Subject: Gyroscope testbed for our control course

We teach attitude control at a technical college and need a scissored-pair control moment gyroscope testbed: two flywheels that spin in opposite senses and tilt as mirror images. We expect to order five a year for ourselves and partner colleges.

At its best tilt the pair must give at least 2 N m about one fixed horizontal axis. Each wheel should tilt 75 degrees either way and cross that range within 1.5 s. Students must also be able to tilt one wheel alone, to see what the pair cancels. The rig must know its tilts from the moment it is switched on.

For lessons it stands loose on a bench. For research it goes on a test table that turns beneath it. Each tilt axis must then bear peaks of 1.5 N m. The table takes M4 screws, at positions that change from job to job.

One person carries the rig, so it should stay under 8 kg. With its mat and trailing leads it may take 550 x 550 mm of bench and 250 mm of height. It runs indoors from a 24 V, 200 W supply. Students watch from all sides through our own clear screen, so the works should be in view.

The operator needs a stop button 2.5 m from the rig. It must cut all the motors and bring the wheels below half speed within 15 s. Power that returns after a failure must start nothing.

Please add a separate hand-turned round stand that carries seven equal weights, with an angle scale in steps of 5 degrees over at least 90 degrees, and one loose thrust ball bearing of 90 mm bore for students to handle.

We repair our equipment in a small workshop with plain machines. This is a middle-priced product: sound where it matters, plain elsewhere.

## Design

**What 2 N m asks of the wheels**

With mirrored tilts the vertical momenta cancel, and the torque left is 2 x momentum x tilt rate x cos(tilt). At 2 rad/s, 2 N m needs 0.5 N m s in each wheel.

A steel rim 120 mm across, 92 mm inside and 12 mm thick, on an aluminium hub, has about 0.0013 kg m². At 4,000 rpm that is 0.0013 x 419 = 0.54 N m s, so the pair gives 2 x 0.54 x 2 = 2.2 N m. An 80 mm wheel with the same rim section has about a quarter of the inertia and would need some 16,000 rpm, a poor choice for an open classroom rig.

The worst load comes at 5,000 rpm and 200 deg/s: 0.68 x 3.49 = 2.4 N m from each wheel. The bearings and the joint between the frames are checked against that.

**Two cubes instead of one long frame**

One 400 mm frame would save about a metre of profile and eight corners. Two separate 200 mm cubes let each gyroscope be built and repaired alone, and both use the same pieces. Three aluminium plates tie them together. The torques about the vertical cancel through these plates: 2.4 N m over the 200 mm between front and rear plate is only 12 N.

The frame is 20 mm slotted aluminium profile: 24 rails of 160 mm, 4 middle rails and 16 corner cubes. The slots take M4 nuts anywhere along them, which answers changing table positions under the rails. The frame stays open to view except at the left end, where the controller's panel stands.

**Fitting a tilting wheel into 160 mm**

The bearing mounts' inner faces are 168 mm apart. Each end needs 15 mm, for the belt pulley behind and the stop arm in front. That leaves a 138 mm carrier with a 125 mm room for the wheel, 2.5 mm clear all round.

The carrier is a milled 6061 yoke, closed below by a 6 mm bridge. The lowest point, the trim weight's stud, sweeps a 73 mm radius inside rails that stand 80 mm away. Two dowels align yoke and bridge, because the spin bearings sit in different pieces.

Separate rails can't hold two gimbal bearings truly in line, so these are self-aligning 108s. The rear one locates the gimbal; the front one has 1 mm of float either way. With 182 mm between them, 2.4 N m puts 13 N on each. The belt adds up to 2 x 50 = 100 N, mostly at the rear, still well under a 108's static rating of about 560 N.

**The rotor**

The rim is C45, shrunk on the hub with 0.1 mm of interference. At 5,000 rpm spinning adds a hoop stress of about 7850 x 31.4² = 7.7 MPa. The hub is pressed and keyed on a ground 42CrMo4 shaft and held by an M12x1 nut. Two 608 bearings, 65 mm apart, take 2.4 / 0.065 = 37 N each, with 30 N of preload from a wave washer, against a static rating of about 1,370 N. Twelve tapped holes under the rim take balancing screws.

A packaged motor and coupling would lengthen the stack below the wheel, where only 7 mm of sweep is left. A frameless 0.1 N m motor sits directly on the shaft and reaches 4,000 rpm in 0.0013 x 419 / 0.1 = 5.4 s. Its housing has a collar that takes the lower bearing 13 mm before the magnets enter the stator, so they can't snatch the rotor sideways during assembly.

**Tilting each gimbal**

Gears between the gimbals would need one motor and keep the tilts mirrored, but students couldn't tilt one wheel alone. Each gimbal has its own motor, and the controller mirrors them.

A 28 mm gear motor gives 0.6 N m at 60 rpm. Directly on the axis it would fall short of 1.5 N m even at its current limit. A 24:40 belt drive gives 1.0 N m and 216 deg/s before losses, rated as 0.95 N m and 200 deg/s. A current limit of 0.53 A against 0.35 A would give peaks of 1.0 x 0.53 / 0.35 = 1.5 N m before losses, but only 1.4 N m after the 5% in the rating. The limit is therefore 0.64 A, and the gear motor is one that is allowed the peaks of 0.6 x 0.64 / 0.35 = 1.1 N m. They put 1.1 x 40 / 24 = 1.83 N m on the axis, again before losses. The belt then pulls 1.83 / 0.0191 = 96 N, against a working pull of 120 N, and is set to 50 N, which leaves its slack run 50 - 96 / 2 = 2 N. That hangs on the setting, so tooth jump has to be tested.

The belt runs 29 mm in front of the gearbox face. A short drive shaft in its own 688 bearing supports that overhang. An idler on a slotted 6 mm cheek sets the tension by a jack screw. A 3 mm front cheek carries the wheel's driver, about 5 mm clear of the tilting wheel.

There is no holding brake; a brass trim weight balances the gimbal. An 8 mm arm meets rubber buffers at 86 degrees, just past the 85 degree working range. A magnet in the rear stub faces an absolute encoder, so no homing run is needed.

**How five a year are made**

No piece earns a mould or die. Profile is sawn and tapped; cubes, mounts, yokes and bridges are milled; rotor parts, stubs, caps and housings are turned. Flat plates are laser-cut, with close holes drilled or reamed. Bearing seats that must agree are cut in one set-up where possible. Bearings, belts, pulleys, motors, drivers and fasteners are bought.

**Power, stopping and leads**

Both spin motors at 2.7 A and both gimbals at 0.64 A draw 24 x 6.68 = 160 W, which leaves room for the logic. Slowing both wheels from 5,000 rpm can return 2 x 0.1 x 524 = 105 W. A chopper puts it on a brake resistor, and an ideal diode keeps it from the supply.

The stop button has a 3 m lead and two contacts, each with its own relay. Either relay cuts all four motors and connects the spin drivers to the resistor. A latch keeps the relays dropped when power returns.

Each carrier's wires leave in an 8 mm sleeve, clipped below and looped over the table to give slack for the full tilt. Thin leads follow the rear rails to a controller on the left end panel.

**The stand and loose bearing**

The stand is a turned ABS body and base with a platter on two 608 bearings. Seven printed holders carry M20 nuts as weights. Its acrylic scale has 27 ticks, 5 degrees apart, over 130 degrees. The loose bearing is a 51118.

**Building and repairing a bay**

The rotor is balanced in its own bearings, then closed between yoke and housing. Stubs, pulley, mounts and belt follow. Middle rails are set to the posts on one gauge block, then the bottom square closes the bay. Drive and cheeks go in before the top square. The bays are then joined, and the panel is fitted last and wired from outside.

The controller and encoder boards are reached from outside. A gear motor comes out to the rear with its plate, once the belt is slack. A new belt means taking out the idler and taking the gimbal's mounts off their rails, because the belt runs inside the bearings.

**Check against the brief**

- 2 N m: met by calculation, 2.2 N m near upright. It falls with the cosine of tilt.
- 75 degrees either way: met, 85.
- Crossing within 1.5 s: to be tested. Loose, the 3 N m cap allows 158 deg/s near upright at 4,000 rpm, so 150 degrees take about 1 s plus run-up.
- One wheel alone, and tilts known at switch-on: met.
- 1.5 N m peaks: met by calculation, and still to be tested. The 5% in the rating leaves 1.83 x 0.95 = 1.7 N m. That 5% is only assumed, but even a loss of 18% would leave 1.5 N m.
- Standing loose: met with a limit. At 6.7 kg and a lever of about 87 mm the rig tips at 5.7 N m, so the controller holds 3 N m. Both top speeds together give 4.8 N m and need the rig clamped.
- M4 table fixing: met along the bottom slots, with nuts and screws added for each job. Positions off the slots need an adapter plate, still to be drawn. The supply and stop leads limit how far the table can turn. How far must it? Full turns would need a slip ring.
- Under 8 kg: met, on an estimate of 6.7 kg without the mat. Even gear motors of solid steel would add only 0.3 kg.
- Bench space: met, about 460 x 475 x 215 mm with mat, leads and the stop box parked behind the rig, but without the slack of the box's lead.
- 24 V, 200 W: met.
- Stop button at 2.5 m: met, 3 m of lead. Below half speed in 15 s: to be tested; the estimate is nine tenths of the energy gone in 10 s.
- All motors cut by the button, and no restart: both provided for, to be tested.
- Works in view from all sides: missed at the left end, where the controller's panel covers more than half of the opening; met elsewhere. Can the college keep that end free of students, or must the controller move to a box of its own, with longer leads and more to carry? Wheels and belts are unguarded, so the screen is essential. Can it stop a loose wheel, with 0.5 x 0.0013 x 524² = 178 J? If not, the college needs a stronger one. A notice on the top joining plate says to run the rig only with the screen all round it, and to reach in only when both wheels stand still.
- Stand and loose bearing: met.
- Repair with plain machines: met in part. A new spin shaft needs grinding and upsets the rotor's balance, and the belt change is awkward. Each rig therefore needs a spare rotor, balanced in its own bearings, which isn't in the model yet. If the college can't accept the belt change, the gimbal pulley must move outside the rear bearing.
- Middle price: not costed; parts and work for five rigs must be priced before release.

Torque is worked out from wheel speeds, tilts and tilt rates; no load cell confirms it.

The model that follows has no separate box for the controller. Its release waits for the college's answers about the left end, the table, the screen and the belt change.

design.py (build123d, millimetres) builds the pieces and their assembly, and ends with product, the parts list, where each made piece names the folder of its shop programs. Its other words: bodies: what moves as one, the first standing still; joins: how the copies of a body hold; joints: a tree, each at 0 in the pose drawn; couples: gears, screws, belts and cables; cables: drawn only; order: each copy with the way it comes from, and how far; show: about six seconds of the product at work; beside: lies by the product; yearly: how many are made in a year; spec: the ratings, loads, sizes and flows of such a product; drives: what moves each axis. Part 1 of 3:

FILE: design.py
"""Scissored-pair control moment gyroscope testbed: two like cubes, each with one gimballed flywheel."""

import math

from build123d import *


# A bay is measured from its centre, where gimbal axis (Y) and spin axis (Z) cross.
X, Y, Z = Vector(1, 0, 0), Vector(0, 1, 0), Vector(0, 0, 1)
STANDING = (Align.CENTER, Align.CENTER, Align.MIN)
HANGING = (Align.CENTER, Align.CENTER, Align.MAX)
M3, M4, M5, M8 = 3, 4, 5, 8
CLEAR = {M3: 3.4, M4: 4.5, M5: 5.5, M8: 8.4}
SUNK_HEAD = 6.8  # countersink for ISO 10642 M3
SHEET, WASHER = 3, 0.8
BREAK, LEAD_IN = 0.3, 0.5
FIT, TIGHT = 0.02, 0.02  # play of a pilot, taken off the shaft; interference of an outer ring or a dowel

# Frame: profile 20 x 20, slot 6
PROFILE, BAY = 20, 200
OUTSIDE = BAY / 2
INSIDE = OUTSIDE - PROFILE
SLOT_LINE = OUTSIDE - PROFILE / 2
RAIL_LENGTH = 2 * INSIDE
SLOT, SLOT_MOUTH, LIP, SLOT_INSIDE, SLOT_DEPTH, SLOT_FLOOR = 6.2, 0.6, 1.6, 11, 6, 5.8
PROFILE_CORNER, CORE, CORE_THREAD = 1.5, 4.2, 13
MIDDLE_RAIL_Z = 25
CUBE_ACCESS, CUBE_WALL, CUBE_EDGE = 10, 2, 0.4
BRACKET_LEG, BRACKET_WIDTH, BRACKET_RIB, BRACKET_HOLE = 20, 17, 2.5, 13
TIE_WIDTH, TIE_LENGTH, TIE_PITCH, TIE_CORNER = 2 * PROFILE, 75, 56, 2
TOP_TIE_Y = -8
MAT_LENGTH, MAT_WIDTH, MAT_THICK, MAT_CORNER, MAT_CENTRE = 370, 355, 10, 4, (2, 51)
AXIS_HEIGHT = MAT_THICK + OUTSIDE

# Ball bearings 608, 108 and 688, circlip DIN 471 8 x 0.8
JOURNAL = 8
SLIP_JOURNAL, PRESS_JOURNAL = JOURNAL - 0.01, JOURNAL + 0.002  # g6 and j5
BEARING_OD, BEARING_WIDTH, BEARING_SHOULDER, BEARING_LIP = 22, 7, 12, 19.5
SMALL_OD, SMALL_WIDTH, SMALL_SHOULDER, SMALL_LIP = 16, 5, 10.5, 14
SMALL_SEAT, SMALL_SLIP_SEAT = SMALL_OD - 0.01, SMALL_OD + 0.01  # M7 and H7; only the ring that turns is tight
RACEWAY = 0.4
CLIP_GROOVE, CLIP_SLOT, CLIP_THICK = 7.6, 0.9, 0.8

# Gimbal carrier
CARRIER_WIDTH, CARRIER_END, YOKE_TOP, YOKE_ROUND = 60, 69, 26, 12
YOKE_CEILING, YOKE_FOOT, WHEEL_ROOM, ROOM_FILLET = 19, -15, 125, 4
BRIDGE_THICK = 6
BRIDGE_BOTTOM = YOKE_FOOT - BRIDGE_THICK
BRIDGE_SCREWS = [(sx * 24, sy * 63.5) for sx in (-1, 1) for sy in (-1, 1)]
BRIDGE_THREAD = 13
DOWELS, DOWEL, DOWEL_LENGTH, DOWEL_DEPTH = [(17, -64.5), (-17, 64.5)], 3, 10, 6
STUB_FLANGE, STUB_SINK, STUB_BOLTS = 27, 2, 19
STUB_ROOT = CARRIER_END - STUB_SINK
FLANGE_END, FRONT_STUB_END, REAR_STUB_END = 70.5, 97.5, 100
FLOAT = 1  # the rear bearing locates the gimbal, and the front one has this much room either way on its stub
ARM_WIDTH, ARM_THICK, ARM_REACH, ARM_BORE, ARM_FILLET = 8, 8, 28, 12.2, 6
ANGLE_MAGNET, MAGNET_GLUE = (6, 2.5), 0.1
GIMBAL_RANGE = 85

# Bearing mount under each middle rail
MOUNT_WIDTH, MOUNT_INNER, MOUNT_THICK, MOUNT_WING, MOUNT_BOSS, MOUNT_FILLET = 56, 84, 12, -9, 14, 4.5
MOUNT_TOP = MIDDLE_RAIL_Z - PROFILE / 2
MOUNT_OUTER = MOUNT_INNER + MOUNT_THICK
MOUNT_LIP = 1.5
GIMBAL_BEARING = MOUNT_OUTER - MOUNT_LIP - BEARING_WIDTH
MOUNT_SCREW_X, MOUNT_SCREW_SEAT, MOUNT_COUNTERBORE = 16.5, -5, 7.5
MOUNT_DOWEL_X, MOUNT_DOWEL_LENGTH, RAIL_DOWEL_HOLE = 10, 14, 3.1  # two dowels reach through the floor of the rail's slot
MOUNT_HOLE_X, MOUNT_HOLE_Z = 23.5, -5
PIN, PIN_Z, PIN_LENGTH, PIN_HOLE, PIN_SEAT, BUFFER_OD, BUFFER_LENGTH = 4, 8.5, 20, 8, 7.5, 12, 13  # the stop arm meets a buffer at 86 degrees

# Rotor
RIM_OD, RIM_TOP = 120, 16
RIM_ID, RIM_THICK, RIM_SEAT, SHRINK = 92, 12, 96, 0.1
WEB, HUB_BOSS, HUB_BOTTOM, HUB_BORE, NUT_ROOM, NUT_SEAT = 4, 34, -4, 12, 28, 10
COLLAR, COLLAR_THICK, NUT_PITCH, NUT_RELIEF, RELIEF_WIDTH = 21, 3, 1, 10.6, 2
KEY, KEY_LENGTH, KEY_Z, KEY_IN_SHAFT, KEY_IN_HUB = 4, 10, 2, 2.5, 1.8  # DIN 6885 A
BALANCE_CIRCLE, BALANCE_PLACES, BALANCE_THREAD, BALANCE_SCREW = 106, 12, 6, 5  # tapped holes under the rim; a screw in one is 10 g mm
UPPER_BEARING, LOWER_BEARING = 20, -45
WAVE_OD, WAVE_ID, WAVE_THICK, WAVE_HIGH = 21.6, 17.8, 0.3, 1.5  # the cap presses it down to 1.2

# Spin motor: frameless, 40 x 8, in a housing under the wheel
STATOR_OD, STATOR_ID, STACK, END_WINDING, WINDING_OD, WINDING_ID = 40, 25.5, 8, 3.6, 37, 28
RING_OD, RING_BORE, RING_LENGTH = 24.7, 17, 12
RING_TOP = HUB_BOTTOM - COLLAR_THICK
STACK_TOP = RING_TOP - (RING_LENGTH - STACK) / 2
BOND = 0.05
HOUSING_OD, HOUSING_TOP, HOUSING_ROOM, HOUSING_FLOOR, HOUSING_FLANGE, HOUSING_BOLTS = 46, -8, 38.2, -36.5, 4, 53
GUIDE_OD, GUIDE_TOP, GUIDE_LEAD_IN = 25.5, -22, 0.8  # a collar takes the lower bearing 13 mm before the magnets enter the stator, and keeps the wires off the shaft
CAP_OD, CAP_THICK, CAP_BORE, CAP_RECESS, CAP_RELIEF, CAP_RELIEF_DEPTH, CAP_BOLTS = 40, 5, 22.2, 2.2, 17, 1, 31
HOUSING_BOTTOM = LOWER_BEARING + CAP_RECESS
STUD_BOSS, STUD_BOSS_TOP, STUD_END, STUD_RELIEF = 20, 8, -73, 6.2
TRIM_OD, TRIM_THICK, TRIM_TOP = 22, 8, -57
LINE, LINE_HOLE, BUSH_NECK, BUSH_FLANGE, BUSH_LENGTH = 8, 10, 4, 12, 6  # the blue sleeve, and its rubber bush
CORD, POWER_LEAD = 6, 4  # the supply's and the coupler's cord; the leads of the spin drivers and the stop button
PCLIP_WIDTH, PCLIP_BAND, PCLIP_LEG, PCLIP_TAIL, PCLIP_Y, PCLIP_SPACER = 10, 1.2, 8, 5, -35, 5
PCLIP_AXIS, PCLIP_SCREW, CORD_AXIS, CORD_SCREW, LEAD_AXIS, LEAD_SCREW = (d / 2 + more for d in (LINE, CORD, POWER_LEAD) for more in (PCLIP_BAND, PCLIP_LEG))
PCLIP_GRIP = 2 * PCLIP_BAND + 0.2
LINE_Z = BRIDGE_BOTTOM - PCLIP_SPACER - PCLIP_AXIS

# Gimbal drive: 3GT belt, 6 wide
MOTOR_X, MOTOR_Z, BELT_Y = -11, 56, 75
MOTOR_TEETH, MOTOR_FLANGE, MOTOR_HUB = 24, 26, 18
GIMBAL_TEETH, GIMBAL_FLANGE, GIMBAL_BORE = 40, 42, 12  # bolted to the carrier through the rear stub's flange
BELT_PITCH, BELT_TEETH, BELT_WIDTH, BELT_BACK, BELT_LAND = 3, 100, 6, 0.9, 0.38
BELT_TOOTH = [(0.3, 1.1), (0.7, 0.7), (0.9, 0)]  # half a tooth: along the belt, below the land
PULLEY_GROOVE = [(0.45, 1), (-0.75, 0.85), (-1.18, 0.4)]  # half a groove: out from the tips, across
PULLEY_FACE, PULLEY_FLANGE, PULLEY_HUB = 7, 1, 7
PULLEY_HALF = PULLEY_FACE / 2 + PULLEY_FLANGE
FLAT, FLAT_WIDTH, PULLEY_SCREW = 3.5, 6, 5  # a flat on the drive shaft for one set screw
MOTOR_FLAT = BELT_Y - PULLEY_HALF - PULLEY_HUB / 2
PLATE_WIDTH, PLATE_BOTTOM, PLATE_TOP, PLATE_THICK, PLATE_PITCH = 60, 18, 97, 4, 44
GEAR_OD, GEAR_LENGTH, CAN_LENGTH, GEAR_PILOT, GEAR_BOLTS, GEAR_SHAFT, GEAR_FLAT, GEAR_SHAFT_LENGTH = 28, 30, 31, 16, 22, 6, 5.5, 16
GEAR_FACE = OUTSIDE + PLATE_THICK
NOSE_FRONT, NOSE_SPIGOT = 82, 1.5
DRIVE_SHAFT_FRONT, SOCKET_OD, SOCKET_FLOOR, SET_SCREWS = 63, 12, 87.6, (91.5, 96.5)
IDLER_OD, IDLER_FLANGE, IDLER_Z, IDLER_SLOT_X, IDLER_SLOT, IDLER_SLOT_LENGTH, JACK_SCREW = 24, 28, 26, -73, 6, 23, 20
FOOT_OD, FOOT_THICK, TONGUE_OD, TONGUE_FLATS, TONGUE_LENGTH = 13, 2, 9, 5.8, 5  # the axle's tongue slides in the slot and can't turn in it
AXLE_STUD, AXLE_RELIEF, AXLE_RELIEF_WIDTH, AXLE_WASHER = 8, 3.8, 1.5, 1

# Cheeks at the rear left of each bay, with the spin driver between them
FRONT_CHEEK_Y, CHEEK_GAP, REAR_CHEEK_THICK, CHEEK_EDGE = 31, 30, 6, -55
SPACER_OD, SPACER_SPIGOT, SPIGOT_HOLE, SPIGOT_TIGHT = 13, 6.5, 3.5, 0.04  # wide enough to bridge the slot, and pressed into the rear cheek
REAR_CHEEK_Y = FRONT_CHEEK_Y + SHEET + CHEEK_GAP
REAR_CHEEK_BACK = REAR_CHEEK_Y + REAR_CHEEK_THICK
CHEEK_SPACER = INSIDE - REAR_CHEEK_BACK
CHEEK_OUTLINE = [(-98, 0, 3), (-68, 0, 6), (CHEEK_EDGE, 20, 6), (CHEEK_EDGE, 82, 6), (-68, 92, 8), (-79, 92, 3), (-79, 78, 2), (-98, 78, 3)]  # x, z, corner
CHEEK_POSTS = [(-60, 39), (-92, 52)]
CHEEK_SCREWS = [(-SLOT_LINE, 8), (-SLOT_LINE, 69)]
DRIVER_X, DRIVER_Z, WINDOW_WIDTH, WINDOW_HEIGHT, DRIVER_SCREWS = -75, 45, 20, 42, 58
DRIVER_DEPTH, DRIVER_EAR, DRIVER_PLUG_Y, DRIVER_LEAD_Z = 22, 5, 46, 62
RELIEF_BOSS, RELIEF_BOSS_LENGTH = 6.5, 3  # the driver's lead is moulded in, so no plug lies between the cheeks

# Controller on a panel at the left end, measured from the floor
PANEL_FRONT, PANEL_BOTTOM, PANEL_TOP = -32, 12, 188
PANEL_EAR, EAR_WIDTH = (44, AXIS_HEIGHT + SLOT_LINE), 10
STOP_CLIP_SCREW = (SLOT_LINE, 45)  # it also holds the clip of the stop button's lead, which stays outside the panel
PANEL_SCREWS = [PANEL_EAR, (SLOT_LINE, 166), (60, MAT_THICK + PROFILE / 2), (-20, MAT_THICK + PROFILE / 2), STOP_CLIP_SCREW]
BOARD_THICK, BOARD_CORNER, BOARD_HOLE, STANDOFF = 1.6, 2, 3.2, 6
CONTROLLER_SIZE, CONTROLLER_HOLES, CONTROLLER_AT = (120, 105), (112, 97), (34, 105)
LEAD_WINDOW, LEAD_WINDOW_CORNER = (32, 16), 4  # the left driver's lead passes with its plug on: JST XH, five poles, 14.8 x 5.7
LEAD_WINDOW_AT = (DRIVER_PLUG_Y, AXIS_HEIGHT + DRIVER_LEAD_Z)
GROMMET_WALL, GROMMET_LIP = 1, 2.5
INLET_AT, INLET_PITCH, INLET_HOLE = (-41, 47), 5.08, 1.4
BOARD_REAR, BOARD_TOP = -CONTROLLER_SIZE[0] / 2, CONTROLLER_SIZE[1] / 2
SOCKETS = {"left driver": (-BOARD_REAR, 33), "stop": (-10, -BOARD_TOP), "right driver": (BOARD_REAR, 36.5), "left motor": (BOARD_REAR, 24.5),
           "right motor": (BOARD_REAR, 17.5), "inertial sensor": (BOARD_REAR, 8.5), "right encoder": (BOARD_REAR, -1.5), "left encoder": (BOARD_REAR, -10.5)}  # mouths on the board's edge
ENCODER_SIZE, ENCODER_CENTRE, ENCODER_SOCKET_X = (56, 28), -7, 10

# Stop button in a hand box, which the operator takes along behind the screen
STOP_LEAD_LENGTH = 3000  # the box is drawn parked behind the rig, without the slack of its lead
BOX_AT, BOX_SIZE, BOX_SEAM, BOX_WALL, BOX_CORNER, BUTTON_HOLE = (-106, 280), 45, 27, 2, 4, 16.2
GLAND, GLAND_THREAD, GLAND_LENGTH, GLAND_Z = 12, 8, 20, MAT_THICK + POWER_LEAD / 2

# Ring in front of the frame: thrust ball bearing 51118
RING_AT, THRUST_BORE, THRUST_OD, THRUST_HEIGHT, THRUST_BALL, THRUST_BALLS = (116, -191), 90, 120, 22, 11.906, 24  # balls of 15/32 inch

# Round fixture at the right
FIXTURE_AT = (305, -92)
BASE_OD, BASE_HEIGHT = 174, 11
BASE_FLOOR, BASE_ROOM, BASE_BORE, BASE_SCREWS, BASE_SCREW_SEAT = 3, 120, 22, 140, 4
BODY_OD, BODY_TOP, BODY_ROUND = 180, 26, 7
NECK_OD, NECK_TOP, BODY_ROOM, PLASTIC_TIGHT = 120, 38, 18, 0.08
BORE_GROOVE, BORE_SLOT, BORE_EDGE = 23, 1.1, 2  # circlip DIN 472 22 x 1
PLATTER_OD, PLATTER_BOTTOM, PLATTER_TOP = 138, 41, 53
SPINDLE_END, SPINDLE_FLANGE, SPINDLE_FLANGE_THICK, PLATTER_BORE = 8, 30, 2, 12  # the spindle's nut clamps only steel, and the platter is pressed on its knurled top
INDEX_AT, INDEX_DOT, INDEX_DEPTH = -65.5, 2, 1
SCALE_INNER, SCALE_OUTER, SCALE_FROM, SCALE_TO, SCALE_THICK = 64, 81, 192, 352, 1.5
TICK_FROM, TICK_STEP, TICKS, TICK_OUTER, TICK_LENGTHS, TICK_WIDTH, TICK_DEPTH = 212, 5, 27, 77, (8, 4), 0.3, 0.3
HOLDERS, HOLDER_ANGLE = 7, 199
HOLDER_INNER, HOLDER_OUTER, HOLDER_WIDTH, HOLDER_FOOT, HOLDER_LEG, HOLDER_ARCH = 26, 61, 22, 32, 8, 20
HOLDER_PLATE, HOLDER_ROUND, PEG_X, PEG_Z, PEG = 6, 16, 45, 65, 17
WEIGHT_TILTS = [0, 15, 30, 0, 30, 0, 15]
HOLDER_SCREWS = (HOLDER_INNER + HOLDER_LEG / 2, HOLDER_OUTER - HOLDER_LEG / 2)
TAPPING, TAPPING_LENGTH, TAPPING_PILOT, TAPPING_ROOM, TAPPING_DEPTH, PLATTER_SCREW_SEAT = 2.9, 16, 2.3, 6.5, 11, 3

# Turned pieces: corners of the half section as (diameter, height, chamfer)
RIM_BOTTOM, WEB_BOTTOM = RIM_TOP - RIM_THICK, RIM_TOP - WEB
RIM_SECTION = [(RIM_ID, RIM_BOTTOM, LEAD_IN), (RIM_OD, RIM_BOTTOM, 1), (RIM_OD, RIM_TOP, 1), (RIM_SEAT, RIM_TOP, LEAD_IN), (RIM_SEAT, WEB_BOTTOM), (RIM_ID, WEB_BOTTOM, BREAK)]
HUB_SECTION = [(HUB_BORE, HUB_BOTTOM, LEAD_IN), (HUB_BOSS, HUB_BOTTOM, LEAD_IN), (HUB_BOSS, WEB_BOTTOM, 2), (RIM_SEAT + SHRINK, WEB_BOTTOM, LEAD_IN), (RIM_SEAT + SHRINK, RIM_TOP, BREAK),
               (NUT_ROOM, RIM_TOP, LEAD_IN), (NUT_ROOM, NUT_SEAT), (HUB_BORE, NUT_SEAT, LEAD_IN)]
SHAFT_BOTTOM, SHAFT_TOP, RING_BOTTOM = LOWER_BEARING - BREAK, UPPER_BEARING + BEARING_WIDTH + BREAK, RING_TOP - RING_LENGTH - LEAD_IN
HUB_SEAT = HUB_BORE + TIGHT
SHAFT_SECTION = [(0, SHAFT_BOTTOM), (PRESS_JOURNAL, SHAFT_BOTTOM, LEAD_IN), (PRESS_JOURNAL, LOWER_BEARING + BEARING_WIDTH), (BEARING_SHOULDER, LOWER_BEARING + BEARING_WIDTH, BREAK), (BEARING_SHOULDER, RING_BOTTOM),
                 (RING_BORE - BOND, RING_BOTTOM, LEAD_IN), (RING_BORE - BOND, RING_TOP), (COLLAR, RING_TOP, BREAK), (COLLAR, HUB_BOTTOM, BREAK), (HUB_SEAT, HUB_BOTTOM), (HUB_SEAT, NUT_SEAT - RELIEF_WIDTH),
                 (HUB_BORE - FIT, NUT_SEAT), (HUB_BORE - FIT, UPPER_BEARING, 0.7), (PRESS_JOURNAL, UPPER_BEARING), (PRESS_JOURNAL, SHAFT_TOP, LEAD_IN), (0, SHAFT_TOP)]
FLANGE_BOTTOM = BRIDGE_BOTTOM - HOUSING_FLANGE
HOUSING_SECTION = [(BEARING_OD, HOUSING_BOTTOM, LEAD_IN), (HOUSING_OD, HOUSING_BOTTOM, LEAD_IN), (HOUSING_OD, FLANGE_BOTTOM), (CARRIER_WIDTH, FLANGE_BOTTOM, BREAK), (CARRIER_WIDTH, BRIDGE_BOTTOM, BREAK),
                   (HOUSING_OD - FIT, BRIDGE_BOTTOM), (HOUSING_OD - FIT, HOUSING_TOP, LEAD_IN), (STATOR_OD + BOND, HOUSING_TOP, LEAD_IN), (STATOR_OD + BOND, STACK_TOP - STACK),
                   (HOUSING_ROOM, STACK_TOP - STACK), (HOUSING_ROOM, GUIDE_TOP), (BEARING_OD, GUIDE_TOP, GUIDE_LEAD_IN)]
CAP_INSIDE = [(0, CAP_RECESS + CAP_RELIEF_DEPTH), (CAP_RELIEF, CAP_RECESS + CAP_RELIEF_DEPTH), (CAP_RELIEF, CAP_RECESS), (CAP_BORE, CAP_RECESS), (CAP_BORE, 0, BREAK),
              (CAP_OD, 0, BREAK), (CAP_OD, CAP_THICK, LEAD_IN)]
STUD_TIP = HOUSING_BOTTOM - STUD_END
TOP_CAP_SECTION = CAP_INSIDE + [(0, CAP_THICK)]
BOTTOM_CAP_SECTION = CAP_INSIDE + [(STUD_BOSS, CAP_THICK), (STUD_BOSS, STUD_BOSS_TOP, BREAK), (M8, STUD_BOSS_TOP), (M8, STUD_TIP, 0.9), (0, STUD_TIP)]
TRIM_SECTION = [(M8, 0), (TRIM_OD, 0, LEAD_IN), (TRIM_OD, TRIM_THICK, LEAD_IN), (M8, TRIM_THICK)]
SPIGOT_END = CHEEK_SPACER + SPIGOT_HOLE - LEAD_IN
SPACER_SECTION = [(CLEAR[M4], 0), (SPACER_OD, 0, BREAK), (SPACER_OD, CHEEK_SPACER, BREAK), (SPACER_SPIGOT + SPIGOT_TIGHT, CHEEK_SPACER), (SPACER_SPIGOT + SPIGOT_TIGHT, SPIGOT_END, BREAK), (CLEAR[M4], SPIGOT_END)]
REAR_GROOVE = GIMBAL_BEARING + BEARING_WIDTH
FRONT_SHOULDER, FRONT_GROOVE = GIMBAL_BEARING - FLOAT, REAR_GROOVE + FLOAT
STUB_FOOT = [(0, STUB_ROOT), (STUB_FLANGE - FIT, STUB_ROOT, BREAK), (STUB_FLANGE - FIT, FLANGE_END, BREAK), (GIMBAL_BORE - FIT, FLANGE_END)]
FRONT_STUB_SECTION = STUB_FOOT + [(GIMBAL_BORE - FIT, FRONT_SHOULDER, BREAK), (SLIP_JOURNAL, FRONT_SHOULDER), (SLIP_JOURNAL, FRONT_STUB_END, BREAK), (0, FRONT_STUB_END)]
MAGNET_FLOOR, MAGNET_POCKET = REAR_STUB_END - ANGLE_MAGNET[1], ANGLE_MAGNET[0] + MAGNET_GLUE
REAR_STUB_SECTION = STUB_FOOT + [(GIMBAL_BORE - FIT, GIMBAL_BEARING, BREAK), (SLIP_JOURNAL, GIMBAL_BEARING), (SLIP_JOURNAL, REAR_STUB_END, BREAK),
                                 (MAGNET_POCKET, REAR_STUB_END), (MAGNET_POCKET, MAGNET_FLOOR), (0, MAGNET_FLOOR)]
NOSE_SEAT = NOSE_FRONT + SMALL_WIDTH
NOSE_FLOOR = NOSE_SEAT + LEAD_IN  # the gearbox locates the drive shaft, so its bearing floats
NOSE_SECTION = [(SMALL_SLIP_SEAT, NOSE_FRONT, BREAK), (GEAR_OD, NOSE_FRONT, BREAK), (GEAR_OD, OUTSIDE, BREAK), (GEAR_PILOT - FIT, OUTSIDE), (GEAR_PILOT - FIT, OUTSIDE + NOSE_SPIGOT, BREAK),
                (SMALL_LIP, OUTSIDE + NOSE_SPIGOT), (SMALL_LIP, NOSE_FLOOR), (SMALL_SLIP_SEAT, NOSE_FLOOR)]
DRIVE_SHAFT_SECTION = [(0, DRIVE_SHAFT_FRONT), (JOURNAL - FIT, DRIVE_SHAFT_FRONT, LEAD_IN), (JOURNAL - FIT, NOSE_FRONT - 1), (PRESS_JOURNAL, NOSE_FRONT), (PRESS_JOURNAL, NOSE_SEAT),
                       (SMALL_SHOULDER, NOSE_SEAT), (SOCKET_OD, NOSE_SEAT + 1), (SOCKET_OD, OUTSIDE, BREAK), (GEAR_SHAFT, OUTSIDE, BREAK), (GEAR_SHAFT, SOCKET_FLOOR), (0, SOCKET_FLOOR)]
IDLER_SECTION = [(SMALL_LIP, -PULLEY_HALF, BREAK), (IDLER_FLANGE, -PULLEY_HALF), (IDLER_FLANGE, PULLEY_HALF), (SMALL_SEAT, PULLEY_HALF, BREAK), (SMALL_SEAT, -SMALL_WIDTH / 2), (SMALL_LIP, -SMALL_WIDTH / 2)]
AXLE_FOOT, AXLE_END = REAR_CHEEK_BACK - BELT_Y, PULLEY_HALF
TONGUE_END = AXLE_FOOT - TONGUE_LENGTH
AXLE_TIP = TONGUE_END - AXLE_STUD
AXLE_SECTION = [(0, AXLE_TIP), (M5, AXLE_TIP, 0.6), (M5, TONGUE_END), (TONGUE_OD, TONGUE_END, BREAK), (TONGUE_OD, AXLE_FOOT), (FOOT_OD, AXLE_FOOT, BREAK), (FOOT_OD, AXLE_FOOT + FOOT_THICK, BREAK),
                (SMALL_SHOULDER, AXLE_FOOT + FOOT_THICK), (SMALL_SHOULDER, -SMALL_WIDTH / 2), (SLIP_JOURNAL, -SMALL_WIDTH / 2), (SLIP_JOURNAL, AXLE_END, BREAK), (0, AXLE_END)]
BASE_SECTION = [(BASE_BORE, 0, LEAD_IN), (BASE_OD, 0, 1.5), (BASE_OD, BASE_HEIGHT, BREAK), (BASE_ROOM, BASE_HEIGHT, LEAD_IN), (BASE_ROOM, BASE_FLOOR), (BASE_BORE, BASE_FLOOR, LEAD_IN)]
SPINDLE_TOP = NECK_TOP - BORE_EDGE - BORE_SLOT
SPINDLE_SEAT = SPINDLE_TOP - 2 * BEARING_WIDTH
BODY_SECTION = [(BEARING_LIP, BODY_ROOM, LEAD_IN), (NECK_OD, BODY_ROOM), (NECK_OD, BASE_HEIGHT, LEAD_IN), (BODY_OD, BASE_HEIGHT, 2), (BODY_OD, BODY_TOP), (NECK_OD, BODY_TOP), (NECK_OD, NECK_TOP, LEAD_IN),
                (BEARING_OD - PLASTIC_TIGHT, NECK_TOP, LEAD_IN), (BEARING_OD - PLASTIC_TIGHT, SPINDLE_SEAT), (BEARING_LIP, SPINDLE_SEAT)]
SPINDLE_NECK, SPINDLE_RELIEF = PLATTER_BOTTOM - SPINDLE_FLANGE_THICK, SPINDLE_SEAT + LEAD_IN - RELIEF_WIDTH
SPINDLE_SECTION = [(0, SPINDLE_END), (SLIP_JOURNAL, SPINDLE_END, 0.9), (SLIP_JOURNAL, SPINDLE_TOP), (BEARING_SHOULDER, SPINDLE_TOP), (BEARING_SHOULDER, SPINDLE_NECK), (SPINDLE_FLANGE, SPINDLE_NECK, BREAK),
                   (SPINDLE_FLANGE, PLATTER_BOTTOM, BREAK), (PLATTER_BORE + PLASTIC_TIGHT, PLATTER_BOTTOM), (PLATTER_BORE + PLASTIC_TIGHT, PLATTER_TOP, LEAD_IN), (0, PLATTER_TOP)]
PLATTER_SECTION = [(PLATTER_BORE, PLATTER_BOTTOM, LEAD_IN), (PLATTER_OD, PLATTER_BOTTOM, 1), (PLATTER_OD, PLATTER_TOP, 1), (PLATTER_BORE, PLATTER_TOP)]


def half_section(section):
    """The corners of a turned section as (radius, height), with its chamfers cut."""
    corners, points = [Vector(c[0] / 2, c[1]) for c in section], []
    for k, corner in enumerate(section):
        here, sides = corners[k], (corners[k - 1], corners[(k + 1) % len(corners)])
        points += [here + (side - here).normalized() * corner[2] for side in sides] if len(corner) > 2 else [here]
    return [(p.X, p.Y) for p in points]


def turned(section):
    with BuildSketch(Plane.XZ) as half:
        Polygon(*half_section(section), align=None)
    return half.sketch


def groove(diameter, start, width):
    with BuildSketch(Plane.XZ) as half:
        with Locations((diameter / 2, start)):
            Rectangle(PROFILE / 2, width, align=(Align.MIN, Align.MIN))
    return half.sketch


def bolt_circle(diameter, count, start=45):
    return [(diameter / 2 * math.cos(a), diameter / 2 * math.sin(a)) for a in (math.radians(start + 360 * k / count) for k in range(count))]


def grid(across, along, x=0, y=0):
    return [(x + sx * across / 2, y + sy * along / 2) for sx in (-1, 1) for sy in (-1, 1)]


CAP_SCREWS, STUB_SCREWS, HOUSING_SCREWS, GEAR_SCREWS = bolt_circle(CAP_BOLTS, 3, 90), bolt_circle(STUB_BOLTS, 4), bolt_circle(HOUSING_BOLTS, 4), bolt_circle(GEAR_BOLTS, 4)
TIE_SCREWS = grid(PROFILE, TIE_PITCH)
PLATE_SCREWS = [(s * PLATE_PITCH / 2, z - MOTOR_Z) for s in (-1, 1) for z in (MIDDLE_RAIL_Z, SLOT_LINE)]
DRIVER_HOLES = [(DRIVER_X, DRIVER_Z + s * DRIVER_SCREWS / 2) for s in (-1, 1)]
CONTROLLER_POSTS = grid(*CONTROLLER_HOLES, *CONTROLLER_AT)
MOUNT_HOLES, PINS = ([(s * MOUNT_HOLE_X, z) for s in (-1, 1)] for z in (MOUNT_HOLE_Z, PIN_Z))
BALANCE_HOLES = bolt_circle(BALANCE_CIRCLE, BALANCE_PLACES, 0)
BASE_HOLES, PLATTER_HOLES = bolt_circle(BASE_SCREWS, 4), [hole for radius in HOLDER_SCREWS for hole in bolt_circle(2 * radius, HOLDERS, 0)]


# ---------------------------------------------------------------- frame

def profile_section():
    face, mouth, room = PROFILE / 2, SLOT / 2, SLOT_INSIDE / 2
    side = [(mouth + SLOT_MOUTH, face), (mouth, face - SLOT_MOUTH), (mouth, face - LIP), (room, face - LIP), (room, face - SLOT_DEPTH + room - SLOT_FLOOR / 2), (SLOT_FLOOR / 2, face - SLOT_DEPTH)]
    with BuildSketch() as section:
        RectangleRounded(PROFILE, PROFILE, PROFILE_CORNER)
        with PolarLocations(0, 4):
            Polygon(*reversed(side), *[(-x, y) for x, y in side], align=None, mode=Mode.SUBTRACT)
        Circle(CORE / 2, mode=Mode.SUBTRACT)
    return section.sketch


def make_middle_rail():
    """Its -Y side lies on the bearing mount."""
    with BuildPart() as rail:
        extrude(profile_section(), amount=RAIL_LENGTH / 2, both=True)
        with Locations(*[Plane((0, -PROFILE / 2, s * MOUNT_DOWEL_X), z_dir=-Y) for s in (-1, 1)]):
            Hole(RAIL_DOWEL_HOLE / 2, PROFILE / 2)
    return rail.part


def make_rail():
    with BuildPart() as rail:
        extrude(profile_section(), amount=RAIL_LENGTH / 2, both=True)
        with Locations(Plane.XY.offset(RAIL_LENGTH / 2), Plane.YX.offset(RAIL_LENGTH / 2)):
            Hole(M5 / 2, CORE_THREAD)
    return rail.part


def make_corner_cube():
    """The rails meet its +X, +Y and +Z faces; each screw goes in through the face opposite."""
    with BuildPart() as cube:
        Box(PROFILE, PROFILE, PROFILE)
        chamfer([e for e in cube.edges() if e.center().X + e.center().Y < PROFILE - 1], CUBE_EDGE)
        with Locations(*[Plane(-way * PROFILE / 2, z_dir=-way) for way in (X, Y, Z)]):
            CounterBoreHole(CLEAR[M5] / 2, CUBE_ACCESS / 2, PROFILE - CUBE_WALL)
    return cube.part


def make_joining_plate():
    with BuildPart() as plate:
        with BuildSketch():
            RectangleRounded(TIE_WIDTH, TIE_LENGTH, TIE_CORNER)
        extrude(amount=SHEET)
        with Locations(*TIE_SCREWS):
            Hole(CLEAR[M4] / 2)
    return plate.part


def make_mat():
    with BuildPart() as mat:
        with BuildSketch():
            RectangleRounded(MAT_LENGTH, MAT_WIDTH, MAT_CORNER)
        extrude(amount=MAT_THICK)
    return mat.part


def mount_outline():
    with BuildSketch() as outline:
        with Locations((0, MOUNT_WING)):
            Rectangle(MOUNT_WIDTH, MOUNT_TOP - MOUNT_WING, align=(Align.CENTER, Align.MIN))
        Circle(MOUNT_BOSS)
        fillet([v for v in outline.vertices() if abs(v.Y - MOUNT_WING) < 0.01 and abs(v.X) < MOUNT_BOSS], MOUNT_FILLET)
        fillet([v for v in outline.vertices() if abs(v.X) > MOUNT_HOLE_X], 1)
    return outline.sketch


def make_bearing_mount():
    """Its outer face lies on z = 0, and the bearing goes in from above."""
    with BuildPart() as mount:
        extrude(mount_outline(), amount=MOUNT_THICK)
        with Locations((0, 0, MOUNT_THICK)):
            CounterBoreHole(BEARING_LIP / 2, (BEARING_OD - TIGHT) / 2, MOUNT_THICK - MOUNT_LIP)
        chamfer([e for e in mount.edges().group_by(Axis.Z)[-1].filter_by(GeomType.CIRCLE) if abs(e.radius - BEARING_OD / 2) < 0.1], LEAD_IN)
        with Locations(*MOUNT_HOLES):
            Hole(M3 / 2)  # at the rear they take the encoder's standoffs
        with Locations((0, 0, MOUNT_THICK)), Locations(*PINS):
            Hole((PIN - TIGHT) / 2, PIN_HOLE)  # in front they take the stop pins
        with Locations(*[Plane((s * MOUNT_DOWEL_X, MOUNT_TOP, MOUNT_THICK / 2), z_dir=Y) for s in (-1, 1)]):
            Hole((DOWEL - TIGHT) / 2, DOWEL_DEPTH)
        with Locations(*[Plane((s * MOUNT_SCREW_X, MOUNT_WING, MOUNT_THICK / 2), z_dir=-Y) for s in (-1, 1)]):
            CounterBoreHole(CLEAR[M4] / 2, MOUNT_COUNTERBORE / 2, MOUNT_SCREW_SEAT - MOUNT_WING)
    return mount.part


# ---------------------------------------------------------------- gimbal

def make_yoke():
    with BuildPart() as yoke:
        with Locations((0, 0, YOKE_FOOT)):
            Box(CARRIER_WIDTH, 2 * CARRIER_END, YOKE_TOP - YOKE_FOOT, align=STANDING)
        fillet(yoke.edges().filter_by(Axis.X).group_by(Axis.Z)[-1], YOKE_ROUND)
        with BuildPart(mode=Mode.SUBTRACT) as room:
            with Locations((0, 0, YOKE_CEILING)):
                Cylinder(WHEEL_ROOM / 2, WHEEL_ROOM, align=HANGING)
            fillet(room.edges().group_by(Axis.Z)[-1], ROOM_FILLET)
        with Locations((0, 0, YOKE_TOP)):
            CounterSinkHole(BEARING_OD / 2, BEARING_OD / 2 + LEAD_IN, counter_sink_angle=90)
            with Locations(*CAP_SCREWS):
                Hole(M3 / 2)
        with Locations(Plane(Z * YOKE_CEILING, z_dir=-Z)):
            CounterSinkHole(BEARING_OD / 2, BEARING_OD / 2 + GUIDE_LEAD_IN, counter_sink_angle=90)  # the rotor's upper bearing comes in from below
        for way in (Y, -Y):
            with Locations(Plane(way * CARRIER_END, x_dir=X, z_dir=way)):
                Hole(STUB_FLANGE / 2, STUB_SINK)
                with Locations(*STUB_SCREWS):
                    Hole(M3 / 2, PROFILE / 2)
        chamfer([e for e in yoke.edges().filter_by(GeomType.CIRCLE) if abs(e.radius - STUB_FLANGE / 2) < FIT and abs(e.arc_center.Y) > STUB_ROOT + 1], BREAK)
        with Locations((0, 0, YOKE_FOOT)):
            with Locations(*BRIDGE_SCREWS):
                Hole(M4 / 2, BRIDGE_THREAD)
            with Locations(*DOWELS):
                Hole((DOWEL - TIGHT) / 2, DOWEL_DEPTH)
    return yoke.part


def make_bridge():
    with BuildPart() as bridge:
        with BuildSketch():
            RectangleRounded(CARRIER_WIDTH, 2 * CARRIER_END, 1)
            Circle(HOUSING_OD / 2, mode=Mode.SUBTRACT)
        extrude(amount=BRIDGE_THICK)
        chamfer(bridge.faces().sort_by(Axis.Z)[0].inner_wires()[0].edges(), LEAD_IN)
        with Locations(*BRIDGE_SCREWS):
            Hole(CLEAR[M4] / 2)
        with Locations(*DOWELS):
            Hole((DOWEL + FIT) / 2)
        with Locations(*HOUSING_SCREWS):
            Hole(M3 / 2)
        with Locations((PCLIP_SCREW, PCLIP_Y)):
            Hole(M4 / 2)
    return bridge.part


def make_front_stub():
    with BuildPart() as stub:
        revolve(turned(FRONT_STUB_SECTION), Axis.Z)
        revolve(groove(CLIP_GROOVE, FRONT_GROOVE, CLIP_SLOT), Axis.Z, mode=Mode.SUBTRACT)
        with Locations((0, 0, FLANGE_END)), Locations(*STUB_SCREWS):
            Hole(CLEAR[M3] / 2)
    return stub.part


def make_rear_stub():
    with BuildPart() as stub:
        revolve(turned(REAR_STUB_SECTION), Axis.Z)
        revolve(groove(CLIP_GROOVE, REAR_GROOVE, CLIP_SLOT), Axis.Z, mode=Mode.SUBTRACT)
        with Locations((0, 0, FLANGE_END)), Locations(*STUB_SCREWS):
            Hole(CLEAR[M3] / 2)
    return stub.part


def arm_outline():
    with BuildSketch() as outline:
        Circle(STUB_FLANGE / 2)
        SlotCenterPoint((0, ARM_REACH / 2), (0, ARM_REACH - ARM_WIDTH / 2), ARM_WIDTH)
        fillet([v for v in outline.vertices() if 0 < v.Y < STUB_FLANGE / 2 and abs(v.X) < ARM_WIDTH], ARM_FILLET)
        Circle(ARM_BORE / 2, mode=Mode.SUBTRACT)
    return outline.sketch


def make_stop_arm():
    with BuildPart() as arm:
        extrude(arm_outline(), amount=ARM_THICK)
        with Locations(*STUB_SCREWS):
            Hole(CLEAR[M3] / 2)
    return arm.part


def make_motor_housing():
    with BuildPart() as housing:
        revolve(turned(HOUSING_SECTION), Axis.Z)
        with BuildSketch(Plane.XY.offset(HOUSING_FLOOR)):  # the wires' channel
            Circle(HOUSING_ROOM / 2)
            Circle(GUIDE_OD / 2, mode=Mode.SUBTRACT)
        extrude(amount=GUIDE_TOP - HOUSING_FLOOR, mode=Mode.SUBTRACT)
        with Locations(*HOUSING_SCREWS):
            Hole(CLEAR[M3] / 2, -STUD_END)
        with Locations((0, 0, HOUSING_BOTTOM)), Locations(*[(x, -y) for x, y in CAP_SCREWS]):
            Hole(M3 / 2, PROFILE / 2)
        with Locations(Plane((0, -HOUSING_OD / 2, LINE_Z), z_dir=-Y)):
            Hole(LINE_HOLE / 2, BUSH_LENGTH)
    return housing.part


def make_top_cap():
    with BuildPart() as cap:
        revolve(turned(TOP_CAP_SECTION), Axis.Z)
        with Locations((0, 0, CAP_THICK)), Locations(*CAP_SCREWS):
            CounterSinkHole(CLEAR[M3] / 2, SUNK_HEAD / 2, counter_sink_angle=90)
    return cap.part


def make_bottom_cap():
    with BuildPart() as cap:
        revolve(turned(BOTTOM_CAP_SECTION), Axis.Z)
        revolve(groove(STUD_RELIEF, STUD_BOSS_TOP, RELIEF_WIDTH), Axis.Z, mode=Mode.SUBTRACT)
        with Locations((0, 0, CAP_THICK)), Locations(*CAP_SCREWS):
            CounterSinkHole(CLEAR[M3] / 2, SUNK_HEAD / 2, counter_sink_angle=90)
    return cap.part


def make_trim_weight():
    with BuildPart() as weight:
        revolve(turned(TRIM_SECTION), Axis.Z)
    return weight.part


# ---------------------------------------------------------------- rotor

def make_rim():
    with BuildPart() as rim:
        revolve(turned(RIM_SECTION), Axis.Z)
        with Locations((0, 0, RIM_BOTTOM)), Locations(*BALANCE_HOLES):
            Hole(M3 / 2, BALANCE_THREAD)
    return rim.part


def make_hub():
    with BuildPart() as hub:
        revolve(turned(HUB_SECTION), Axis.Z)
        with BuildSketch(Plane.XY.offset(HUB_BOTTOM)):
            Rectangle(HUB_BORE / 2 + KEY_IN_HUB, KEY, align=(Align.MIN, Align.CENTER))
        extrude(amount=NUT_SEAT - HUB_BOTTOM, mode=Mode.SUBTRACT)
    return hub.part


def make_spin_shaft():
    with BuildPart() as shaft:
        revolve(turned(SHAFT_SECTION), Axis.Z)
        revolve(groove(NUT_RELIEF, NUT_SEAT - RELIEF_WIDTH, RELIEF_WIDTH), Axis.Z, mode=Mode.SUBTRACT)
        with BuildSketch(Plane.YZ.offset(HUB_BORE / 2 - KEY_IN_SHAFT)):
            with Locations((0, KEY_Z)):
                SlotOverall(KEY_LENGTH, KEY, rotation=90)
        extrude(amount=KEY, mode=Mode.SUBTRACT)
    return shaft.part


# ---------------------------------------------------------------- gimbal drive

def make_motor_plate():
    with BuildPart() as plate:
        with BuildSketch():
            with Locations((0, (PLATE_BOTTOM + PLATE_TOP) / 2 - MOTOR_Z)):
                RectangleRounded(PLATE_WIDTH, PLATE_TOP - PLATE_BOTTOM, TIE_CORNER)
        extrude(amount=PLATE_THICK)
        Hole(GEAR_PILOT / 2)
        with Locations(*GEAR_SCREWS):
            Hole(CLEAR[M3] / 2)
        with Locations(*PLATE_SCREWS):
            Hole(CLEAR[M4] / 2)
    return plate.part


def make_drive_housing():
    with BuildPart() as housing:
        revolve(turned(NOSE_SECTION), Axis.Z)
        with Locations((0, 0, OUTSIDE)), Locations(*GEAR_SCREWS):
            Hole(CLEAR[M3] / 2)
        with Locations(*[Plane((GEAR_OD / 2, 0, at), z_dir=X) for at in SET_SCREWS]):
            Hole(CLEAR[M3] / 2, GEAR_OD / 2)  # for the key to the set screws
    return housing.part


def make_drive_shaft():
    with BuildPart() as shaft:
        revolve(turned(DRIVE_SHAFT_SECTION), Axis.Z)
        with Locations(*[Plane((SOCKET_OD / 2, 0, at), z_dir=X) for at in SET_SCREWS]):
            Hole(M3 / 2, SOCKET_OD / 2)
        with Locations((JOURNAL / 2 + FLAT, 0, MOTOR_FLAT)):
            Box(JOURNAL, JOURNAL, FLAT_WIDTH, mode=Mode.SUBTRACT)
    return shaft.part


def make_idler():
    with BuildPart() as idler:
        revolve(turned(IDLER_SECTION), Axis.Z)
        revolve(groove(IDLER_OD, -PULLEY_FACE / 2, PULLEY_FACE), Axis.Z, mode=Mode.SUBTRACT)
    return idler.part


def make_idler_axle():
    with BuildPart() as axle:
        revolve(turned(AXLE_SECTION), Axis.Z)
        revolve(groove(CLIP_GROOVE, SMALL_WIDTH / 2, CLIP_SLOT), Axis.Z, mode=Mode.SUBTRACT)
        revolve(groove(AXLE_RELIEF, TONGUE_END - AXLE_RELIEF_WIDTH, AXLE_RELIEF_WIDTH), Axis.Z, mode=Mode.SUBTRACT)
        with Locations((0, 0, AXLE_FOOT)), GridLocations(0, TONGUE_FLATS + TONGUE_OD, 1, 2):
            Box(TONGUE_OD, TONGUE_OD, TONGUE_LENGTH, align=HANGING, mode=Mode.SUBTRACT)
    return axle.part


def make_cheek_spacer():
    with BuildPart() as spacer:
        revolve(turned(SPACER_SECTION), Axis.Z)
    return spacer.part


def cheek_outline():
    with BuildSketch() as outline:
        Polygon(*[corner[:2] for corner in CHEEK_OUTLINE], align=None)
        for x, z, radius in CHEEK_OUTLINE:
            fillet(outline.vertices().sort_by_distance((x, z))[0], radius)
    return outline.sketch


def make_front_cheek():
    with BuildPart() as cheek:
        extrude(cheek_outline(), amount=SHEET)
        with BuildSketch():
            with Locations((DRIVER_X, DRIVER_Z)):
                RectangleRounded(WINDOW_WIDTH, WINDOW_HEIGHT, 1.5)
        extrude(amount=SHEET, mode=Mode.SUBTRACT)
        with Locations(*CHEEK_POSTS, *DRIVER_HOLES):
            Hole(CLEAR[M3] / 2)
    return cheek.part


def make_rear_cheek():
    with BuildPart() as cheek:
        extrude(cheek_outline(), amount=REAR_CHEEK_THICK)
        with BuildSketch():
            with Locations((IDLER_SLOT_X, IDLER_Z)):
                SlotOverall(IDLER_SLOT_LENGTH, IDLER_SLOT)
        extrude(amount=REAR_CHEEK_THICK, mode=Mode.SUBTRACT)
        with Locations(*CHEEK_SCREWS), Locations(Plane.YX.offset(-SPIGOT_HOLE)):
            CounterSinkHole(CLEAR[M4] / 2, SPACER_SPIGOT / 2, counter_sink_angle=118)  # the spigot's hole ends in the drill's point
        with Locations(*CHEEK_POSTS):
            Hole(M3 / 2)
        with Locations(Plane((CHEEK_EDGE, IDLER_Z, REAR_CHEEK_THICK / 2), z_dir=X)):
            Hole(M3 / 2, CHEEK_EDGE - IDLER_SLOT_X)  # for the jack screw
    return cheek.part


# ---------------------------------------------------------------- electrics

def lead_window():
    with BuildSketch() as window:
        with Locations(LEAD_WINDOW_AT):
            RectangleRounded(*LEAD_WINDOW, LEAD_WINDOW_CORNER)
    return window.sketch


def make_panel():
    with BuildPart() as panel:
        with BuildSketch() as outline:
            with Locations((PANEL_FRONT, PANEL_BOTTOM)):
                RectangleRounded(OUTSIDE - PANEL_FRONT, PANEL_TOP - PANEL_BOTTOM, 4, align=(Align.MIN, Align.MIN))
            SlotCenterPoint((PANEL_EAR[0], PANEL_TOP), PANEL_EAR, EAR_WIDTH)
            fillet([v for v in outline.vertices() if abs(v.Y - PANEL_TOP) < 0.01 and abs(v.X - PANEL_EAR[0]) < EAR_WIDTH], SHEET)
        extrude(amount=SHEET)
        with Locations(*PANEL_SCREWS):
            Hole(CLEAR[M4] / 2)
        with Locations(*CONTROLLER_POSTS):
            Hole(M3 / 2)
        extrude(lead_window(), amount=SHEET, mode=Mode.SUBTRACT)
    return panel.part


def make_controller_board():
    with BuildPart() as board:
        with BuildSketch():
            RectangleRounded(*CONTROLLER_SIZE, BOARD_CORNER)
        extrude(amount=BOARD_THICK)
        with Locations(*grid(*CONTROLLER_HOLES)):
            Hole(BOARD_HOLE / 2)
        with Locations(INLET_AT), GridLocations(INLET_PITCH, 0, 2, 1):
            Hole(INLET_HOLE / 2)
    return board.part


def make_encoder_board():
    """The encoder chip stands at the origin."""
    with BuildPart() as board:
        with BuildSketch():
            with Locations((0, ENCODER_CENTRE)):
                RectangleRounded(*ENCODER_SIZE, BOARD_CORNER)
        extrude(amount=BOARD_THICK)
        with Locations(*MOUNT_HOLES):
            Hole(BOARD_HOLE / 2)
    return board.part


# ---------------------------------------------------------------- round fixture

def make_fixture_base():
    with BuildPart() as base:
        revolve(turned(BASE_SECTION), Axis.Z)
        with Locations(*BASE_HOLES), Locations(Plane.YX):
            CounterBoreHole(CLEAR[M3] / 2, TAPPING_ROOM / 2, BASE_SCREW_SEAT)
    return base.part


def make_fixture_body():
    with BuildPart() as body:
        revolve(turned(BODY_SECTION), Axis.Z)
        fillet(body.edges().filter_by_position(Axis.Z, BODY_TOP, BODY_TOP).sort_by(SortBy.LENGTH)[-1], BODY_ROUND)
        with Locations((0, 0, SPINDLE_TOP)):
            Cylinder(BORE_GROOVE / 2, BORE_SLOT, align=STANDING, mode=Mode.SUBTRACT)
        with Locations((0, 0, BASE_HEIGHT)), Locations(*BASE_HOLES):
            Hole(TAPPING_PILOT / 2, TAPPING_DEPTH)
    return body.part


def make_fixture_spindle():
    with BuildPart() as spindle:
        revolve(turned(SPINDLE_SECTION), Axis.Z)
        revolve(groove(STUD_RELIEF, SPINDLE_RELIEF, RELIEF_WIDTH), Axis.Z, mode=Mode.SUBTRACT)
    return spindle.part


def make_fixture_platter():
    with BuildPart() as platter:
        revolve(turned(PLATTER_SECTION), Axis.Z)
        with Locations((0, 0, PLATTER_BOTTOM)), Locations(*PLATTER_HOLES), Locations(Plane.YX):
            CounterBoreHole(CLEAR[M3] / 2, TAPPING_ROOM / 2, PLATTER_SCREW_SEAT)
        with Locations((INDEX_AT, 0, PLATTER_TOP)):
            Hole(INDEX_DOT / 2, INDEX_DEPTH)  # the scale is read against it
    return platter.part


def scale_outline():
    with BuildSketch() as outline:
        with BuildLine():
            outer = CenterArc((0, 0), SCALE_OUTER, SCALE_FROM, SCALE_TO - SCALE_FROM)
            inner = CenterArc((0, 0), SCALE_INNER, SCALE_FROM, SCALE_TO - SCALE_FROM)
            Line(outer @ 0, inner @ 0)
            Line(outer @ 1, inner @ 1)
        make_face()
    return outline.sketch


def tick_line():
    """The arc that the ticks stand on."""
    with BuildLine() as line:
        CenterArc((0, 0), TICK_OUTER, TICK_FROM, (TICKS - 1) * TICK_STEP)
    return line.edge()


def make_fixture_scale():
    with BuildPart() as scale:
        extrude(scale_outline(), amount=SCALE_THICK, dir=Z)
        with BuildSketch(Plane.XY.offset(SCALE_THICK)):
            SlotArc(tick_line(), TICK_WIDTH)
            for k in range(TICKS):
                with PolarLocations(TICK_OUTER, 1, TICK_FROM + k * TICK_STEP):
                    Rectangle(TICK_LENGTHS[k % 2], TICK_WIDTH, align=(Align.MAX, Align.CENTER))
        extrude(amount=-TICK_DEPTH, mode=Mode.SUBTRACT)
    return scale.part

def make_weight_holder():
    """X points outward from the platter's axis."""
    with BuildPart() as holder:
        with BuildSketch(Plane.XZ):
            with Locations(((HOLDER_INNER + HOLDER_OUTER) / 2, 0)):
                Rectangle(HOLDER_OUTER - HOLDER_INNER, HOLDER_FOOT, align=(Align.CENTER, Align.MIN))
                Rectangle(HOLDER_OUTER - HOLDER_INNER - 2 * HOLDER_LEG, HOLDER_ARCH, align=(Align.CENTER, Align.MIN), mode=Mode.SUBTRACT)
        extrude(amount=HOLDER_WIDTH / 2, both=True)
        with BuildSketch(Plane.XZ.offset(HOLDER_WIDTH / 2)):
            with BuildLine():
                crown = CenterArc((PEG_X, PEG_Z), HOLDER_ROUND, 0, 180)
                Polyline(crown @ 1, (HOLDER_INNER, HOLDER_FOOT), (HOLDER_OUTER - HOLDER_LEG / 2, HOLDER_FOOT), crown @ 0)
            make_face()
        extrude(amount=HOLDER_PLATE, dir=Y)
        with BuildSketch(Plane.XZ):
            with Locations((PEG_X, PEG_Z)):
                Circle(PEG / 2)
        extrude(amount=HOLDER_WIDTH / 2, both=True)
        chamfer(holder.edges().filter_by(GeomType.CIRCLE).group_by(Axis.Y)[-1], LEAD_IN)
        with Locations(*[(x, 0) for x in HOLDER_SCREWS]):
            Hole(TAPPING_PILOT / 2, TAPPING_DEPTH)
    return holder.part


# ---------------------------------------------------------------- bought fasteners

CAP_HEADS = {M3: (5.5, 3, 2.5), M4: (7, 4, 3)}  # diameter, height, key
BUTTON_HEADS = {M3: (5.7, 1.65, 2), M4: (7.6, 2.2, 2.5), M5: (9.5, 2.75, 3)}
SLOT_NUT_LENGTH, SLOT_NUT_END, SLOT_NUT_WIDTH, SLOT_NUT_THICK, SLOT_NUT_BEVEL, SLOT_NUT_NECK, SLOT_NUT_RIB, SLOT_NUT_BALL = 11.5, 4, 8, 3.6, 1.6, 5.9, 1, 2.5
STANDOFF_FLATS, STANDOFF_STUD = 5.5, 6
WEIGHT_FLATS, WEIGHT_THICK, WEIGHT_BORE = 30, 16, 17.3


def hexagon(flats, height):
    with BuildSketch(Plane.XY.offset(height)) as sketch:
        RegularPolygon(flats / 2, 6, major_radius=False)
    return sketch.sketch


def make_cap_screw(size, length):
    head, high, key = CAP_HEADS[size]
    with BuildPart() as screw:
        revolve(turned([(0, -length), (size, -length, 0.12 * size), (size, 0), (head, 0), (head, high, 0.1 * size), (0, high)]), Axis.Z)
        extrude(hexagon(key, high), amount=-0.55 * high, mode=Mode.SUBTRACT)
    return screw.part


def make_button_screw(size, length):
    head, high, key = BUTTON_HEADS[size]
    with BuildPart() as screw:
        with BuildSketch(Plane.XZ):
            with BuildLine():
                rim = Polyline((0.65 * key, high), (0, high), (0, -length), (0.38 * size, -length), (size / 2, 0.12 * size - length), (size / 2, 0), (head / 2, 0), (head / 2, 0.15 * high))
                RadiusArc(rim @ 0, rim @ 1, 0.6 * head)
            make_face()
        revolve(axis=Axis.Z)
        extrude(hexagon(key, high), amount=-0.6 * high, mode=Mode.SUBTRACT)
    return screw.part


def make_sunk_screw(length):
    with BuildPart() as screw:
        revolve(turned([(0, -length), (M3, -length, BREAK), (M3, -1.86), (6.72, 0), (0, 0)]), Axis.Z)
        extrude(hexagon(2, 0), amount=-1.1, mode=Mode.SUBTRACT)
    return screw.part


def make_set_screw(size, length):
    with BuildPart() as screw:
        revolve(turned([(0, -length), (size, -length, 0.1 * size), (size, 0), (0, 0)]), Axis.Z)
        extrude(hexagon(size / 2, 0), amount=-0.4 * length, mode=Mode.SUBTRACT)
    return screw.part


def make_tapping_screw():
    with BuildPart() as screw:
        revolve(turned([(0, -TAPPING_LENGTH), (0.6, -TAPPING_LENGTH), (TAPPING, 2.3 - TAPPING_LENGTH), (TAPPING, 0), (5.5, 0), (5.5, 2.4, 1), (0, 2.4)]), Axis.Z)
        with Locations((0, 0, 2.4)), PolarLocations(0, 2, 0, 180):
            Box(3, 0.7, 1.3, align=HANGING, mode=Mode.SUBTRACT)
    return screw.part


def make_nut(bore, flats, high):
    corners = flats / math.cos(math.radians(30))
    with BuildPart() as nut:
        extrude(hexagon(flats, 0), amount=high)
        revolve(turned([(bore, 0), (0.98 * flats, 0), (corners + 0.1, 0.06 * flats), (corners + 0.1, high - 0.06 * flats), (0.98 * flats, high), (bore, high)]), Axis.Z, mode=Mode.INTERSECT)
    return nut.part


def make_spindle_nut():
    with BuildPart() as nut:
        add(make_nut(M8, 13, 6.8))
        revolve(turned([(M8, 6.8), (12.2, 6.8), (12.2, 9.2, 0.9), (M8, 9.2)]), Axis.Z)  # nylon insert
    return nut.part


def make_slot_nut():
    """Its shoulders lie under the slot's lips at z = 0. The sprung ball, drawn pressed in by the slot's floor, keeps it where it is put."""
    with BuildPart() as nut:
        with BuildSketch(Plane.YZ.offset(-SLOT_NUT_END)) as section:
            Rectangle(SLOT_NUT_WIDTH, SLOT_NUT_THICK, align=(Align.CENTER, Align.MAX))
            chamfer(section.vertices().group_by(Axis.Y)[0], SLOT_NUT_BEVEL)
            Rectangle(SLOT_NUT_NECK, SLOT_NUT_RIB, align=(Align.CENTER, Align.MIN))
        extrude(amount=SLOT_NUT_LENGTH)
        with Locations((SLOT_NUT_LENGTH - SLOT_NUT_END - SLOT_NUT_BALL, 0, LIP - SLOT_DEPTH + SLOT_NUT_BALL / 2)):
            Sphere(SLOT_NUT_BALL / 2)
        Hole(M4 / 2)
    return nut.part


def make_corner_bracket():
    with BuildPart() as bracket:
        with BuildSketch():
            Polygon((0, 0), (BRACKET_LEG, 0), (BRACKET_LEG, SHEET), (SHEET, BRACKET_LEG), (0, BRACKET_LEG), align=None)
        extrude(amount=BRACKET_WIDTH / 2, both=True)
        with Locations((SHEET, SHEET)):
            Box(BRACKET_LEG, BRACKET_LEG, BRACKET_WIDTH - 2 * BRACKET_RIB, align=(Align.MIN, Align.MIN, Align.CENTER), mode=Mode.SUBTRACT)
        with Locations(Plane(X * BRACKET_HOLE, z_dir=-Y), Plane(Y * BRACKET_HOLE, z_dir=-X)):
            Hole(CLEAR[M4] / 2, SHEET)
    return bracket.part


def make_sleeve(bore, outside, length):
    with BuildPart() as sleeve:
        Cylinder(outside / 2, length, align=STANDING)
        Hole(bore / 2)
    return sleeve.part


def make_pin(diameter, length, edge):
    with BuildPart() as pin:
        Cylinder(diameter / 2, length, align=STANDING)
        chamfer(pin.edges().filter_by(GeomType.CIRCLE), edge)
    return pin.part


def standoff_thread(length):
    return min(STANDOFF_STUD, length - 1.5)


def make_standoff(length):
    with BuildPart() as standoff:
        revolve(turned([(0, -STANDOFF_STUD), (M3, -STANDOFF_STUD, BREAK), (M3, -0.75), (2.35, -0.75), (2.35, 0), (6.5, 0, 0.45), (6.5, length, 0.45), (0, length)]), Axis.Z)
        with BuildSketch():
            RegularPolygon(STANDOFF_FLATS / 2, 6, major_radius=False, rotation=30)
        extrude(amount=length, both=True, mode=Mode.INTERSECT)
        with Locations((0, 0, length)):
            Hole(M3 / 2, standoff_thread(length))
    return standoff.part


def make_key():
    with BuildPart() as key:
        with BuildSketch():
            SlotOverall(KEY_LENGTH, KEY)
        extrude(amount=KEY)
        chamfer(key.edges().group_by(Axis.Z)[0] + key.edges().group_by(Axis.Z)[-1], 0.2)
    return key.part


def make_circlip():
    inner, lug, band, hole, wide, gap = CLIP_GROOVE / 2, 3.2, 1.5, 1.2, 2.4, 1.8
    across = (gap + wide) / 2
    with BuildPart() as ring:
        with BuildSketch():
            with Locations((0, 0.2 * band)):
                Circle(inner + 0.8 * band)
            with Locations((-across, -0.6 * inner), (across, -0.6 * inner)):
                Rectangle(wide, inner + lug, align=(Align.CENTER, Align.MAX))
            Circle(inner + lug, mode=Mode.INTERSECT)
            Circle(inner, mode=Mode.SUBTRACT)
            Rectangle(gap, inner + 2 * lug, align=(Align.CENTER, Align.MAX), mode=Mode.SUBTRACT)
            with Locations(*[(s * across, -math.sqrt((inner + lug - hole) ** 2 - across ** 2)) for s in (-1, 1)]):
                Circle(hole / 2, mode=Mode.SUBTRACT)
        extrude(amount=CLIP_THICK)
    return ring.part
